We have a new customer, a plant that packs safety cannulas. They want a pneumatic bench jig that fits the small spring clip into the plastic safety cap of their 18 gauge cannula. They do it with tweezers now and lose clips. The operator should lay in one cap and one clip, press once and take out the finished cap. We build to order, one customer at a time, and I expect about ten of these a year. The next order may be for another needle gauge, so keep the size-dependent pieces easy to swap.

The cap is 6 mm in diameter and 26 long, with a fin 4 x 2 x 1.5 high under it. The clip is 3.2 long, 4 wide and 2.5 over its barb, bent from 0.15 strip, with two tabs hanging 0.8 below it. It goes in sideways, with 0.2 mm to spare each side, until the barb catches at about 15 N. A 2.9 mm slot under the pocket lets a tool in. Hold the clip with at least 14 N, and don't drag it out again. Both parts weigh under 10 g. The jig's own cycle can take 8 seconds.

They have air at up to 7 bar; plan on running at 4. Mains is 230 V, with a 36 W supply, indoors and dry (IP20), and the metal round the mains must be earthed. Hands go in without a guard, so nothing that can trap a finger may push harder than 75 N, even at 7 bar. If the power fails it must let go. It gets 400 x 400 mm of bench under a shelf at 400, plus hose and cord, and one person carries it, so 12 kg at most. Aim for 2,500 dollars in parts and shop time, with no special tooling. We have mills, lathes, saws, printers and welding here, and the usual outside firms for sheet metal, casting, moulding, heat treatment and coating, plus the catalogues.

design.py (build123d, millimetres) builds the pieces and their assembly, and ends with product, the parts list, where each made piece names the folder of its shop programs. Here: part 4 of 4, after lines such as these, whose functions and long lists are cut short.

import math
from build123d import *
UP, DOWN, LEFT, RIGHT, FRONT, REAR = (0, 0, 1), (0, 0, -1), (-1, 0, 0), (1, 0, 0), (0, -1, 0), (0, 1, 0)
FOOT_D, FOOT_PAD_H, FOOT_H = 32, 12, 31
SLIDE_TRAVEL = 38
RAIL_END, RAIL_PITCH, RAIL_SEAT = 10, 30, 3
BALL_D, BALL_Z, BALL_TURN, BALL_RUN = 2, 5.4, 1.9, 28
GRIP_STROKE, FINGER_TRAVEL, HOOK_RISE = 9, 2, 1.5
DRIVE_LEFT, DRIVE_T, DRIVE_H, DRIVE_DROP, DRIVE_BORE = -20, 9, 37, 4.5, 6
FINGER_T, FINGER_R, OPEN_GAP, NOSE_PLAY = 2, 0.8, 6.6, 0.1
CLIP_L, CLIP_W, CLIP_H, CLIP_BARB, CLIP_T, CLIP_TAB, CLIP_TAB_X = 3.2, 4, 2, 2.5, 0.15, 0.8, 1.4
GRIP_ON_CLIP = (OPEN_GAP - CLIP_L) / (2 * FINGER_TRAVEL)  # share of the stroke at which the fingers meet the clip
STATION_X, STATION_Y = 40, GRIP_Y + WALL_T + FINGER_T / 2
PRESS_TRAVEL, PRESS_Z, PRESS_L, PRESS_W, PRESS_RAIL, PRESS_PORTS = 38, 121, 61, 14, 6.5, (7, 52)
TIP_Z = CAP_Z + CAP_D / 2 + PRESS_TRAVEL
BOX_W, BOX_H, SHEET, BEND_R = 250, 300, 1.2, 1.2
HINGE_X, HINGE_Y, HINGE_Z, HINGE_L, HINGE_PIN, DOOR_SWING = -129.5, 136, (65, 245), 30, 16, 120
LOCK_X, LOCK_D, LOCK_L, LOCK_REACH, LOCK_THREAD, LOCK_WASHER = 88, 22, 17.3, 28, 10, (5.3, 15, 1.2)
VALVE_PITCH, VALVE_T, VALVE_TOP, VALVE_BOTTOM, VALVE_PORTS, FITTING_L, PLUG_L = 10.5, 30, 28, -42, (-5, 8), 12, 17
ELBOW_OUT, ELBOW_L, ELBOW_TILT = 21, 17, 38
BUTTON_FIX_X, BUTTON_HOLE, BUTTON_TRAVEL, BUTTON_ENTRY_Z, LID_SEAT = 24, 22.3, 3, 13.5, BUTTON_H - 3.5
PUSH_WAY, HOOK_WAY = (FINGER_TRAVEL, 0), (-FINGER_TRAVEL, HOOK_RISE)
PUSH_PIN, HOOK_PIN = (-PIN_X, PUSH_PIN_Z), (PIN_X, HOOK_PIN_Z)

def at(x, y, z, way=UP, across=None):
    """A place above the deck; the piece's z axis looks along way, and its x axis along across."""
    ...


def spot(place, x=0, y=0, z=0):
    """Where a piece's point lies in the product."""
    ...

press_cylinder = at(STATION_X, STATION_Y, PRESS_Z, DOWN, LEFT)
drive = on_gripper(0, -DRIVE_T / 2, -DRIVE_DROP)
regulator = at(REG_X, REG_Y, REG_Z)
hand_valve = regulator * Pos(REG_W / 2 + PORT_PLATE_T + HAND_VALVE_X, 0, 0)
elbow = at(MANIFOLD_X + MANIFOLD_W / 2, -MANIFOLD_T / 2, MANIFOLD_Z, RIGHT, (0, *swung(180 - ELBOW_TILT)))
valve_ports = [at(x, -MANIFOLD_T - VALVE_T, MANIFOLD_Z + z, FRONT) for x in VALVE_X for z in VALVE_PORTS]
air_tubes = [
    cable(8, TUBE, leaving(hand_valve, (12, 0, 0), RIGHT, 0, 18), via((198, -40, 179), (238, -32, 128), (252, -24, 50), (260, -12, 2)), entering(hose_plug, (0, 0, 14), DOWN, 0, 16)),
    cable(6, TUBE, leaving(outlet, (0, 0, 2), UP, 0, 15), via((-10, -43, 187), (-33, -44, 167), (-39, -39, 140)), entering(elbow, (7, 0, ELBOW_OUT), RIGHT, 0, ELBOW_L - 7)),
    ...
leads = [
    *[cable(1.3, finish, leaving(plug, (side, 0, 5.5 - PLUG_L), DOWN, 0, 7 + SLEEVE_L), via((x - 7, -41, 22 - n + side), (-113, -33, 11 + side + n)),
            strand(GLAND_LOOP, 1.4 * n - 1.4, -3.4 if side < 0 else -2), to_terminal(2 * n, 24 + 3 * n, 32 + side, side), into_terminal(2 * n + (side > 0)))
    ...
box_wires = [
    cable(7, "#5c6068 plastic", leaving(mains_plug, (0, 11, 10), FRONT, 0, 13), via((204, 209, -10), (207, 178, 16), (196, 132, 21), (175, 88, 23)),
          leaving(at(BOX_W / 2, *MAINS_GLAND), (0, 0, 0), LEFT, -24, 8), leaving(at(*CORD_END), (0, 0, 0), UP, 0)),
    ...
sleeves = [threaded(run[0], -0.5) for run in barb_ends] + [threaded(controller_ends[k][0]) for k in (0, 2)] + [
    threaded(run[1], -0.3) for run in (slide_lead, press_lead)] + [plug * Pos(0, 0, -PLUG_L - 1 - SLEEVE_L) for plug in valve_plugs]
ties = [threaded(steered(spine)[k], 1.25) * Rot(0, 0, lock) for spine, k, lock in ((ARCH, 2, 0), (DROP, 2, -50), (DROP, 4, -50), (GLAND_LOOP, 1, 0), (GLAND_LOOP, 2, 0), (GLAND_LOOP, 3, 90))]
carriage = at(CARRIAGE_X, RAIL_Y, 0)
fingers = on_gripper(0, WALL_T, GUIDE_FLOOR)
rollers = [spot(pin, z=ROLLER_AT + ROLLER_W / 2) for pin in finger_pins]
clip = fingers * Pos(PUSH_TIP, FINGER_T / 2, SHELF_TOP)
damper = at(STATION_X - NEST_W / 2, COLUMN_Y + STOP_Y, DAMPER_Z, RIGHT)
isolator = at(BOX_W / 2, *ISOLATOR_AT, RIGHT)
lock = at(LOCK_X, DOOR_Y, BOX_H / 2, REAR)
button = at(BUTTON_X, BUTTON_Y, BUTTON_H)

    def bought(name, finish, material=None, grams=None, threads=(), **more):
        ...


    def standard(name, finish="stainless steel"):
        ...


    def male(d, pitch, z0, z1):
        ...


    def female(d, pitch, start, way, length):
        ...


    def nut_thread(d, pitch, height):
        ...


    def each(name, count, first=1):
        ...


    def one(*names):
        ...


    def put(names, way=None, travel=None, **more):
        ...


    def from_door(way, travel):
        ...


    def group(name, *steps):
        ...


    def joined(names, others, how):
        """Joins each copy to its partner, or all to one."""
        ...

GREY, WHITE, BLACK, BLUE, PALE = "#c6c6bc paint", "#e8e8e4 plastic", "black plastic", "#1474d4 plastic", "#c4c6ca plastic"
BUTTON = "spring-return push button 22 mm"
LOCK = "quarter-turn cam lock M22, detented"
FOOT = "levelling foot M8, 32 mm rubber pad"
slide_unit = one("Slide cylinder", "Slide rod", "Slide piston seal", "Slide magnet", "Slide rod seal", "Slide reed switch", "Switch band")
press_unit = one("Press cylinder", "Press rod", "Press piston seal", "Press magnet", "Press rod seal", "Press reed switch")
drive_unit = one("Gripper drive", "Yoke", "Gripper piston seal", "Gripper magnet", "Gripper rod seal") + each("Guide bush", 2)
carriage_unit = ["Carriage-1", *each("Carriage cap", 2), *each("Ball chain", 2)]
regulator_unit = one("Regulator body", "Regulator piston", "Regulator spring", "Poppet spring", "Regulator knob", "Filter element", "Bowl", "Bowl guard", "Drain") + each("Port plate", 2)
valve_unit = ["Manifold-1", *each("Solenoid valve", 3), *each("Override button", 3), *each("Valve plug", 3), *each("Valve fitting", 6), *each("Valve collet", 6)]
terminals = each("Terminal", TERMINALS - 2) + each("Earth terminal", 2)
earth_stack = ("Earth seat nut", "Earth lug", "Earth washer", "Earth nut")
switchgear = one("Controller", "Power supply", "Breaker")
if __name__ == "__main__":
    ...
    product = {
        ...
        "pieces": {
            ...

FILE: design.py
            "Button bezel": bought(BUTTON, "chrome", "zinc", 35, [male(22, 1, -10, 0)]),
            "Start button": bought(BUTTON, "#12693f plastic", "PC", 4),
            "Contact block": bought("contact block, normally open, 24 V 3 A", "#3a3d40 plastic", "PA6 V0", 15),
            "Button nut": bought("push-button lock nut M22x1", BLACK, "PA6", threads=nut_thread(22, 1, 5)),

            "Hinge pin": bought("lift-off hinge, screw-on pin half", "zinc steel", "mild steel S235"),
            "Hinge socket": bought("lift-off hinge, weld-on socket half", GREY, "mild steel S235"),
            "Lock housing": bought(LOCK, "chrome", "zinc", 30, [male(LOCK_D, 1.5, -LOCK_L, 0)]),
            "Lock insert": bought(LOCK, "chrome", "zinc", 18, [female(5, 0.8, (0, 0, -LOCK_L - 2.4), UP, LOCK_THREAD)]),
            "Lock nut": bought("lock nut M22x1.5", "zinc steel", "mild steel S235", threads=nut_thread(LOCK_D, 1.5, 5)),
            "Lock cam": bought("cam for quarter-turn lock, 28 mm", "zinc steel", "mild steel S235"),
            "Lock washer": bought("large washer M5, 15 x 1.2, ISO 7093", "stainless steel", "stainless steel 304"),
            "Wall plug": bought("push-in hole plug 6.5", "#9a9ea6 plastic", "LDPE"),
            "Dome bolt": bought("cup head bolt M6x20 with knurled neck", "zinc steel", "bolt steel 23MnB4", threads=[male(6, 1, -20, -SHEET)]),
            "Panel spacer": bought("spacer sleeve M6, 12 x 3", "zinc steel", "mild steel S235"),
            "Foot pad": bought(FOOT, "black rubber", "rubber NBR", 9),
            "Foot stem": bought(FOOT, "zinc steel", "cold-heading steel C10C", 13, [male(8, 1.25, FOOT_PAD_H + 4, FOOT_H)]),

            **{name: standard(size) for size, names in {
                "ISO4762 M2x10": ["Drive screw"], "ISO4762 M2.5x6": ["Yoke screw"], "ISO4762 M3x5": ["Adapter screw"],
                "ISO4762 M3x10": ["Rail screw", "Guide screw"], "ISO4762 M3x12": ["Insert screw"], "ISO4762 M3x16": ["Cam screw"],
                "ISO4762 M4x10": ["Slide foot screw", "Bracket screw"], "ISO4762 M4x20": ["Block screw"], "ISO4762 M4x25": ["Manifold screw"],
                "ISO4762 M5x10": ["Lock screw"], "ISO4762 M5x12": ["Column screw"], "ISO4762 M5x20": ["Nest screw"], "ISO4762 M6x12": ["Box screw"],
                "ISO7380 M4x6": ["DIN rail screw", "Duct screw", "Hinge screw"], "ISO7380 M4x8": ["Press foot screw"], "ISO7380 M4x10": ["Gland plate screw"],
                "ISO7045 M4x8": ["Base lug screw"], "ISO7045 M4x10": ["Button box screw"], "ISO7045 M4x12": ["Isolator screw"], "ISO7045 M4x25": ["Lid screw"],
                "ISO10642 M5x20": ["Bearer screw"], "ISO4026 M3x20": ["Opening screw"], "ISO4026 M5x30": ["Stop screw"],
                "ISO4032 M3": ["Opening nut"], "ISO4032 M4": ["Gland plate nut"], "CLINCH M4": ["Wall nut", "Hinge nut"], "ISO4032 M5": ["Stop nut", "Earth nut"], "ISO4032 M6": ["Spacer nut", "Panel nut"],
                "ISO4035 M4": ["Rod nut"], "ISO4035 M5": ["Earth seat nut"], "ISO4035 M8": ["Foot nut"], "ISO4035 M8x1": ["Nose nut", "Shock absorber nut"],
                "ISO7089 M3": ["Cam washer", "Opening washer"], "ISO7089 M4": ["Slide foot washer", "Bracket washer"], "ISO7089 M5": ["Nest washer"], "ISO7089 M6": ["Box washer"],
                "ISO2338 2.5x6": ["Gauge dowel"], "ISO2338 2.5x8": ["Guide dowel"], "ISO2338 2.5x12": ["Insert dowel"],
                "ISO2338 3x10": ["Base dowel", "Rail dowel", "Block dowel"], "ISO2338 3x20": ["Cam dowel"],
            }.items() for name in names},
            "Marker sleeve": bought("marker sleeve 4.2 x 15, soft PVC", WHITE, "PVC", flexible=True),
            "Cable tie": bought("cable tie 2.5 x 100", "#d8d8d0 plastic", "PA6", flexible=True),
            "Long cable tie": bought("cable tie 2.5 x 140", "#d8d8d0 plastic", "PA6", flexible=True),
        },
        "bodies": {
            "frame": ["Base plate-1"],
            "slide": [*carriage_unit, *one("Slide rod", "Slide piston seal", "Slide magnet", "Rod nut", "Rod joint", "Adapter plate", "Carriage block", "Gripper drive",
                                           "Gripper rod seal", "Finger guide"), *each("Adapter screw", 4), *each("Block dowel", 2), *each("Block screw", 2),
                      *each("Guide bush", 2), *each("Barb elbow", 2), *each("Drive screw", 3), *each("Guide dowel", 2), *each("Guide screw", 2), *each("Marker sleeve", 2)],
            "yoke": [*one("Yoke", "Gripper piston seal", "Gripper magnet", "Gauge plate", "Cam", "Cam dowel", "Opening screw", "Opening washer", "Opening nut"),
                     *each("Gauge dowel", 3), *each("Yoke screw", 2), *each("Cam washer", 2), *each("Cam screw", 2)],
            "hook finger": ["Hook finger-1", "Finger pin-1"],
            "push finger": ["Push finger-1", "Finger pin-2"],
            "hook roller": ["Finger roller-1"],
            "push roller": ["Finger roller-2"],
            "clip": ["Safety clip-1"],
            "press": [*one("Press rod", "Press piston seal", "Press magnet", "Press tip"), "Rod nut-2"],
            "damper": ["Shock absorber rod-1"],
            "button": ["Start button-1"],
            "isolator": one("Isolator shaft", "Isolator handle"),
            "air knob": ["Hand valve knob-1"],
            "door": [*one("Door", "Door gasket", "Lock housing", "Lock nut"), *each("Hinge socket", 2), "Earth stud-3", *[f"{part}-3" for part in earth_stack]],
            "lock": one("Lock insert", "Lock cam", "Lock washer", "Lock screw"),
        },
        # The cam followers and the screws on the slide, the yoke and the press are set with medium-strength threadlocker.
        "joins": [
            *joined(each("Base dowel", 4) + each("Rail dowel", 2), "Base plate-1", "press"), *joined(each("Block dowel", 2), "Adapter plate-1", "press"),
            *joined(each("Insert dowel", 2), "Nest block-1", "press"), ["Cam dowel-1", "Cam-1", "press"],
            *joined(each("Guide dowel", 2), "Carriage block-1", "press"), *joined(each("Gauge dowel", 3), "Gauge plate-1", "press"),
            *joined(each("Guide bush", 2), "Gripper drive-1", "press"), ["Safety cap-1", "Nest insert-1", "rests"],
            *joined(one("Box floor", "Box roof"), "Box shell-1", "weld"), *joined(each("Hinge socket", 2), "Door-1", "weld"),  # TIG
            *joined(each("Earth stud", 4), one("Box shell", "Box shell", "Door", "Box shell"), "weld"),  # stud-welded to the bare sheet, and capped for coating
            ["Door gasket-1", "Door-1", "glue"],
            *joined(each("Wall nut", 6) + each("Hinge nut", 4) + each("Dome bolt", 4), "Box shell-1", "press"),
            *joined(each("Wall plug", 4), "Box shell-1", "snap"), ["Isolator handle-1", "Isolator shaft-1", "press"],
            *joined(each("End stop", 2), "DIN rail-1", "clamp"), *joined(each("End stop", 2, 3), "DIN rail-2", "clamp"),
            *joined(each("Duct lid", 2), each("Duct", 2), "snap"), ["Terminal bridge-1", "Terminal-2", "press"], ["Contact block-1", "Button bezel-1", "snap"],
            *joined(one("Slide cylinder", "Slide reed switch"), "Switch band-1", "clamp"), *joined(each("Speed controller", 4), each("Controller stem", 4), "press"),
            ["Regulator knob-1", "Regulator body-1", "snap"], *joined(each("Port plate", 2), "Regulator body-1", "press"), ["Drain-1", "Bowl-1", "press"],
            *joined(one("Gauge dial", "Gauge bezel", "Gauge needle", "Gauge glass"), one("Gauge case", "Gauge case", "Gauge dial", "Gauge bezel"), "press"),
            *joined(one("Outlet collet", "Hand valve collet"), one("Outlet fitting", "Hand valve"), "snap"), ["Hand valve nipple-1", "Hand valve-1", "press"],
            *joined(each("Override button", 3), each("Solenoid valve", 3), "snap"), *joined(each("Valve collet", 6), each("Valve fitting", 6), "snap"),
        ],
        "joints": [
            {"name": "slide", "type": "slide", "on": "frame", "moves": "slide", "at": spot(carriage, z=BALL_Z), "axis": RIGHT, "range": [0, SLIDE_TRAVEL]},
            {"name": "gripper", "type": "slide", "on": "slide", "moves": "yoke", "at": spot(drive, z=DRIVE_H), "axis": UP, "range": [0, GRIP_STROKE]},
            *[{"name": body, "type": "slide", "on": "slide", "moves": body, "at": spot(fingers, x, FINGER_T / 2, z),
               "axis": [way[0] / math.hypot(*way), 0, way[1] / math.hypot(*way)], "range": [0, math.hypot(*way)]}
              for body, (x, z), way in (("hook finger", HOOK_PIN, HOOK_WAY), ("push finger", PUSH_PIN, PUSH_WAY))],
            *[{"name": f"{name} roller", "type": "hinge", "on": f"{name} finger", "moves": f"{name} roller", "at": point, "axis": REAR} for name, point in zip(("hook", "push"), rollers)],
            # The clip only lies on the shelf; once the cap holds it, the finger slides out from under it.
            {"name": "clip", "type": "slide", "on": "push finger", "moves": "clip", "at": spot(clip), "axis": RIGHT, "range": [0, SLIDE_TRAVEL + FINGER_TRAVEL], "comes_out": True},
            {"name": "press", "type": "slide", "on": "frame", "moves": "press", "at": spot(press_cylinder), "axis": DOWN, "range": [0, PRESS_TRAVEL]},
            {"name": "damper", "type": "slide", "on": "frame", "moves": "damper", "at": spot(damper), "axis": RIGHT, "range": [0, 6]},
            # The button's own spring brings it back
            {"name": "start", "type": "slide", "on": "frame", "moves": "button", "at": spot(button), "axis": DOWN, "range": [0, BUTTON_TRAVEL], "holds_by": one("Button bezel", "Start button")},
            {"name": "isolator", "type": "hinge", "on": "frame", "moves": "isolator", "at": spot(isolator), "axis": RIGHT, "range": [0, 90], "holds_by": one("Isolator", "Isolator shaft")},
            {"name": "air valve", "type": "hinge", "on": "frame", "moves": "air knob", "at": spot(hand_valve), "axis": UP, "range": [0, 90], "holds_by": one("Hand valve", "Hand valve knob")},
            {"name": "door", "type": "hinge", "on": "frame", "moves": "door", "at": spot(at(HINGE_X, HINGE_Y, HINGE_Z[0])), "axis": UP, "range": [0, DOOR_SWING],
             "after": {"lock": 90}, "lifts_off": True, "holds_by": "hand"},
            {"name": "lock", "type": "hinge", "on": "door", "moves": "lock", "at": spot(lock), "axis": REAR, "range": [0, 90], "holds_by": one("Lock housing", "Lock insert")},
        ],
        "stops": [
            {"joint": "slide", "at": SLIDE_TRAVEL, "between": one("Carriage block", "Stop screw")},
            {"joint": "slide", "at": 0, "between": one("Slide rod", "Slide cylinder")},
            {"joint": "gripper", "at": 0, "between": one("Opening screw", "Carriage block")},
            {"joint": "gripper", "at": GRIP_STROKE, "between": one("Yoke", "Gripper drive")},
            {"joint": "press", "at": 0, "between": one("Press rod", "Press cylinder")},
            {"joint": "press", "at": PRESS_TRAVEL, "between": one("Press tip", "Safety cap")},
            {"joint": "door", "at": DOOR_SWING, "between": one("Hinge socket", "Hinge pin")},
        ],
        "loops": [{"between": ["yoke", body], "type": "slot", "at": point, "axis": REAR, "along": [way[0], 0, way[1] - GRIP_STROKE]}
                  for body, point, way in zip(("hook roller", "push roller"), rollers, (HOOK_WAY, PUSH_WAY))],
        "bends": [one("Safety clip", "Safety cap"), one("Safety clip", "Hook finger")],
        "followers": [{"joint": "damper", "between": one("Shock absorber rod", "Carriage block"), "toward": -1}],
        # Thrust is the piston's area at 0.4 MPa, and at 0.7 MPa for the peak.
        "drives": [
            {"joint": "slide", "by": one("Slide cylinder", "Slide rod"), "rated": 31, "peak": 55, "speed": 100},  # 26 N on the way back
            {"joint": "gripper", "by": one("Gripper drive", "Yoke"), "rated": 11, "peak": 20, "speed": 100},
            {"joint": "press", "by": one("Press cylinder", "Press rod"), "rated": 31, "peak": 55, "speed": 80},
        ],
        "tools": [{"on": "Push finger-1", "at": spot(clip, CLIP_L / 2), "payload_kg": 0.01},
                  {"on": "Press tip-1", "at": spot(at(STATION_X, STATION_Y, TIP_Z)), "payload_kg": 0.01}],
        # Mains, 230 V 0.3 A: plug, cord, isolator, 2 A breaker, power supply.
        # The isolator cuts all valves, which spring back: the fingers open, the press rises and the slide runs home.
        # Earth: cord to a weld stud of its own; a second stud to the earth terminals, which bond rails, mounting plate and base plate; a third to the door.
        # Each lug is clamped between two nuts, clear of the paint; the base's lug lies on a toothed washer that cuts through the anodising.
        # 24 V, 1.5 A: power supply to the controller (0.25 A), and on to terminals 13 and 14; the bridge carries 0 V to every even terminal.
        # Outputs Y0 to Y2, 0.5 A each: terminals 1, 3, 5, then a red and a black core to the gripper, press and slide valves, 23 mA each.
        # Inputs X0 to X2, 7 mA each: terminals 7, 9, 11, then two-core leads to the slide's and the press's reed switch and the start button.
        # Air, 0.4 MPa: hose, hand valve, filter regulator, manifold, and two 4 mm tubes from each valve to its cylinder.
        # Speed controllers throttle the slide and the press, and the orifices in its barb elbows the gripper.
        "cables": air_tubes + leads + box_wires,
        "beside": one("Mains plug", "Hose plug"),
        "order": [
            put("Base plate-1"),
            put(each("Base dowel", 4) + each("Rail dowel", 2), UP, 20),
            put(each("Bearer", 2), DOWN, 30),
            put(each("Bearer screw", 4), UP, 30),
            *[step for k in range(1, 5) for step in (group(f"foot {k}", put([f"Foot pad-{k}", f"Foot stem-{k}"]), put(f"Foot nut-{k}", UP, 20)), put(f"@foot {k}", DOWN, 20))],
            put(["Rail-1", *carriage_unit], UP, 30),
            put([f"Rail screw-{k}" for k in (1, 2, 4, 5)], UP, 30),
            put("Rail screw-3", UP, 30, aside={name: [RAIL_PITCH, 0, 0] for name in carriage_unit}),
            group("slide cylinder", put(slide_unit), put("Cylinder foot-1", RIGHT, 40), put("Nose nut-1", RIGHT, 40), put("Rod nut-1", RIGHT, 20), put("Rod joint-1", RIGHT, 20)),
            put("@slide cylinder", UP, 30),
            put(each("Slide foot washer", 2), UP, 30),
            put(each("Slide foot screw", 2), UP, 30),
            group("adapter", put("Adapter plate-1"), put(each("Block dowel", 2), DOWN, 20)),
            put("@adapter", UP, 30),
            put(each("Adapter screw", 4), UP, 20),
            group("fingers", put("Finger guide-1"), put("Hook finger-1", FRONT, 10), put("Push finger-1", FRONT, 10),
                  *[put([f"Finger pin-{k}", f"Finger roller-{k}"], REAR, 10) for k in (1, 2)]),
            group("drive", put(drive_unit), put("Barb elbow-2", DOWN, 20), put("Barb elbow-1", DOWN, 20)),
            group("gripper", put("Carriage block-1"), put(each("Guide dowel", 2), FRONT, 20), put("@drive", FRONT, 20), put(each("Drive screw", 3), FRONT, 20),
                  put("@fingers", REAR, 40), put(each("Guide screw", 2), REAR, 40)),
            put("@gripper", UP, 40),
            put(each("Block screw", 2), UP, 50),
            group("cam", put("Cam-1"), put("Cam dowel-1", UP, 10)),
            put("@cam", REAR, 30),
            group("gauge plate", put("Gauge plate-1"), put(each("Gauge dowel", 3), DOWN, 10)),
            put("@gauge plate", UP, 30),
            put(each("Yoke screw", 2) + each("Cam washer", 2), UP, 20),
            put(each("Cam screw", 2) + ["Opening screw-1"], UP, 30),
            put("Opening washer-1", UP, 20),
            put("Opening nut-1", UP, 20),
            put("Nest block-1", UP, 20),
            put("Nest washer-1", FRONT, 25),
            put("Nest screw-1", path=[[0, 0, 20.2], [0, -25, 0]]),
            put(each("Insert dowel", 2), UP, 20),
            put("Nest insert-1", UP, 20),
            put(each("Insert screw", 2), UP, 20),
            put("Column-1", UP, 70),
            put(each("Column screw", 2), DOWN, 20),
            put("Stop screw-1", RIGHT, 30),
            put("Stop nut-1", RIGHT, 20),
            put(one("Shock absorber", "Shock absorber rod"), RIGHT, 35),
            put("Shock absorber nut-1", RIGHT, 25),
            group("press", put(press_unit), put("Cylinder foot-2", DOWN, 30), put("Nose nut-2", DOWN, 30), put("Rod nut-2", DOWN, 20), put("Press tip-1", DOWN, 20)),
            put("@press", FRONT, 30),
            put(each("Press foot screw", 2), FRONT, 30),
            *[put([f"Speed controller-{k}", f"Controller stem-{k}"], way, 15) for k, way in enumerate((UP, UP, LEFT, LEFT), 1)],
            put("Base lug washer-1", UP, 10),
            put("Base lug-1", UP, 10),
            put("Base lug screw-1", UP, 20),

            group("valves", put(valve_unit), put(each("Blanking plug", 3), LEFT, 15), put("Supply elbow-1", RIGHT, 15), put(each("Silencer", 2), RIGHT, 15)),
            group("regulator", put(regulator_unit), put(one("Gauge case", "Gauge dial", "Gauge needle", "Gauge bezel", "Gauge glass"), FRONT, 15),
                  put(one("Outlet fitting", "Outlet collet"), LEFT, 15), put(one("Hand valve", "Hand valve knob", "Hand valve nipple", "Hand valve collet"), RIGHT, 15)),
            group("panel", put("Mounting plate-1"), put(each("DIN rail", 2) + each("Duct", 2), REAR, 20), put(each("DIN rail screw", 4) + each("Duct screw", 4), REAR, 50),
                  *[put(name, RIGHT, 150) for name in ["End stop-1", *terminals, "End stop-2"]], put("Terminal bridge-1", REAR, 20),
                  *[put(name, RIGHT, 190) for name in ["End stop-3", *switchgear, "End stop-4"]]),
            group("box", put("Box shell-1"), put(each("Wall nut", 6), path=[[0, 15, 0], [10, 0, 0], [0, 160, 0]]), put(each("Hinge nut", 4), path=from_door(RIGHT, 25)),
                  put("Earth stud-1", path=from_door(RIGHT, 25)), put(["Earth stud-2", "Earth stud-4"], path=from_door(LEFT, 25)), put("Box floor-1", DOWN, 30), put("Box roof-1", UP, 30),
                  put(each("Wall plug", 4), FRONT, 10), put(each("Dome bolt", 4), FRONT, 25), put(each("Spacer nut", 4), REAR, 160),
                  put("Gland gasket-1", DOWN, 10), put("Gland plate-1", DOWN, 10), put("Grommet-1", DOWN, 10), put(each("Gland plate screw", 4), DOWN, 15),
                  *[put(each(f"Gland plate {part}", 4), path=from_door(UP, 22)) for part in ("washer", "nut")],
                  put("Signal gland-1", LEFT, 15), put("Signal gland nut-1", path=[[25, 0, 0], [0, 0, 20], [0, 160, 0]]), put("Mains gland-1", RIGHT, 15), put("Mains gland nut-1", path=[[-25, 0, 0], [0, 0, 20], [0, 160, 0]]),
                  put("@valves", FRONT, 20), put(each("Manifold screw", 4), FRONT, 40), put("Regulator bracket-1", FRONT, 20),
                  put(each("Bracket washer", 2), FRONT, 10), put(each("Bracket screw", 2), FRONT, 15),
                  put("@regulator", DOWN, 55), put("Ring nut-1", UP, 55)),
            put("@box", REAR, 120),
            put(each("Box washer", 4), path=from_door(UP, 22)),
            put(each("Box screw", 4), path=from_door(UP, 32)),
            put(each("Panel spacer", 4), REAR, 160),
            put("@panel", REAR, 160),
            put(each("Panel nut", 4), REAR, 160),
            put(one("Isolator", "Isolator shaft"), path=[[-22, 0, 0], [0, 30, 0], *from_door(LEFT, 20)]),
            put("Isolator plate-1", RIGHT, 25),
            put(each("Isolator screw", 2), RIGHT, 20),
            put("Isolator handle-1", RIGHT, 20),
            *[put(f"{part}-{k}", path=from_door(way, 25)) for k, way in ((1, RIGHT), (2, LEFT), (4, LEFT)) for part in earth_stack],
            put(each("Duct lid", 2), REAR, 120),

            group("button base", put("Button box base-1"), put("Button gland-1", REAR, 15), put("Button gland nut-1", FRONT, 10)),
            put("@button base", UP, 20),
            put(each("Button box screw", 2), UP, 40),
            group("button lid", put("Button box lid-1"), put(one("Button bezel", "Start button"), UP, 20), put("Button nut-1", DOWN, 20), put("Contact block-1", DOWN, 10)),
            put("@button lid", UP, 40),
            put(each("Lid screw", 4), UP, 30),
            group("door", put("Door-1"), put(each("Hinge socket", 2), LEFT, 20), put("Earth stud-3", FRONT, 20), put("Door gasket-1", FRONT, 20),
                  *[put(f"{part}-3", FRONT, 20) for part in earth_stack], put(one("Lock housing", "Lock insert"), REAR, 25),
                  put("Lock nut-1", FRONT, 25), put("Lock cam-1", FRONT, 10), put("Lock washer-1", FRONT, 10), put("Lock screw-1", FRONT, 15)),
            put("@door", path=[[-10.3, 0, 0], [0, 50, 0]]),
            put(each("Hinge pin", 2), path=[[0, 0, -HINGE_PIN - 1], [-20, 0, 0]]),
            put(each("Hinge screw", 4), LEFT, 15),
            put(one("Mains plug", "Hose plug"), UP, 50),
            put(each("Marker sleeve", len(sleeves)), in_place="threaded"),
            put(each("Cable tie", len(ties)) + ["Long cable tie-1"], in_place="tied"),
            put("Safety cap-1", path=[[0, 0, 10], [0, -40, 0]]),
            put("Safety clip-1", UP, 30),
        ],
        "show": [
            {"move": {"start": BUTTON_TRAVEL}, "seconds": 0.3},
            {"move": {"start": 0, "gripper": GRIP_ON_CLIP * GRIP_STROKE}, "seconds": 0.7},
            {"move": {"press": PRESS_TRAVEL}, "seconds": 0.9},
            {"move": {"slide": SLIDE_TRAVEL}, "seconds": 1.2},
            {"move": {"gripper": 0, "clip": GRIP_ON_CLIP * FINGER_TRAVEL}, "seconds": 0.7},
            {"move": {"slide": 0, "clip": GRIP_ON_CLIP * FINGER_TRAVEL + SLIDE_TRAVEL}, "seconds": 1.2},
            {"move": {"press": 0}, "seconds": 0.9},
        ],
        # The cam's 4.5 to 1 makes 25 N at each finger out of the piston's 11 N; the greased guide should leave about 15 N, which is still to be tested.
        "spec": {"grams": 10000, "volts": 230, "watts": 36, "ip": 20,
                 "flows": [{"of": "air", "bar": 7, "in": spot(hand_valve, x=24), "out": spot(regulator, 13.5, 0, -18), "open": {"air valve": 0}, "shut": {"air valve": 90}, "bore": 3},
                           {"of": "air", "bar": 4, "in": spot(elbow, ELBOW_L - 1, 0, ELBOW_OUT), "out": spot(valve_ports[3], z=FITTING_L - 1), "bore": 2}],
                 "work": [{"drive": "gripper", "by": "fluid", "out": "push finger", "travel": FINGER_TRAVEL, "newtons": 14, "rated": 11}],
                 "loads": [{"joint": "slide", "newtons": 55}, {"joint": "press", "newtons": 55}, {"in": "Bowl-1", "bar": 7}]},
    }
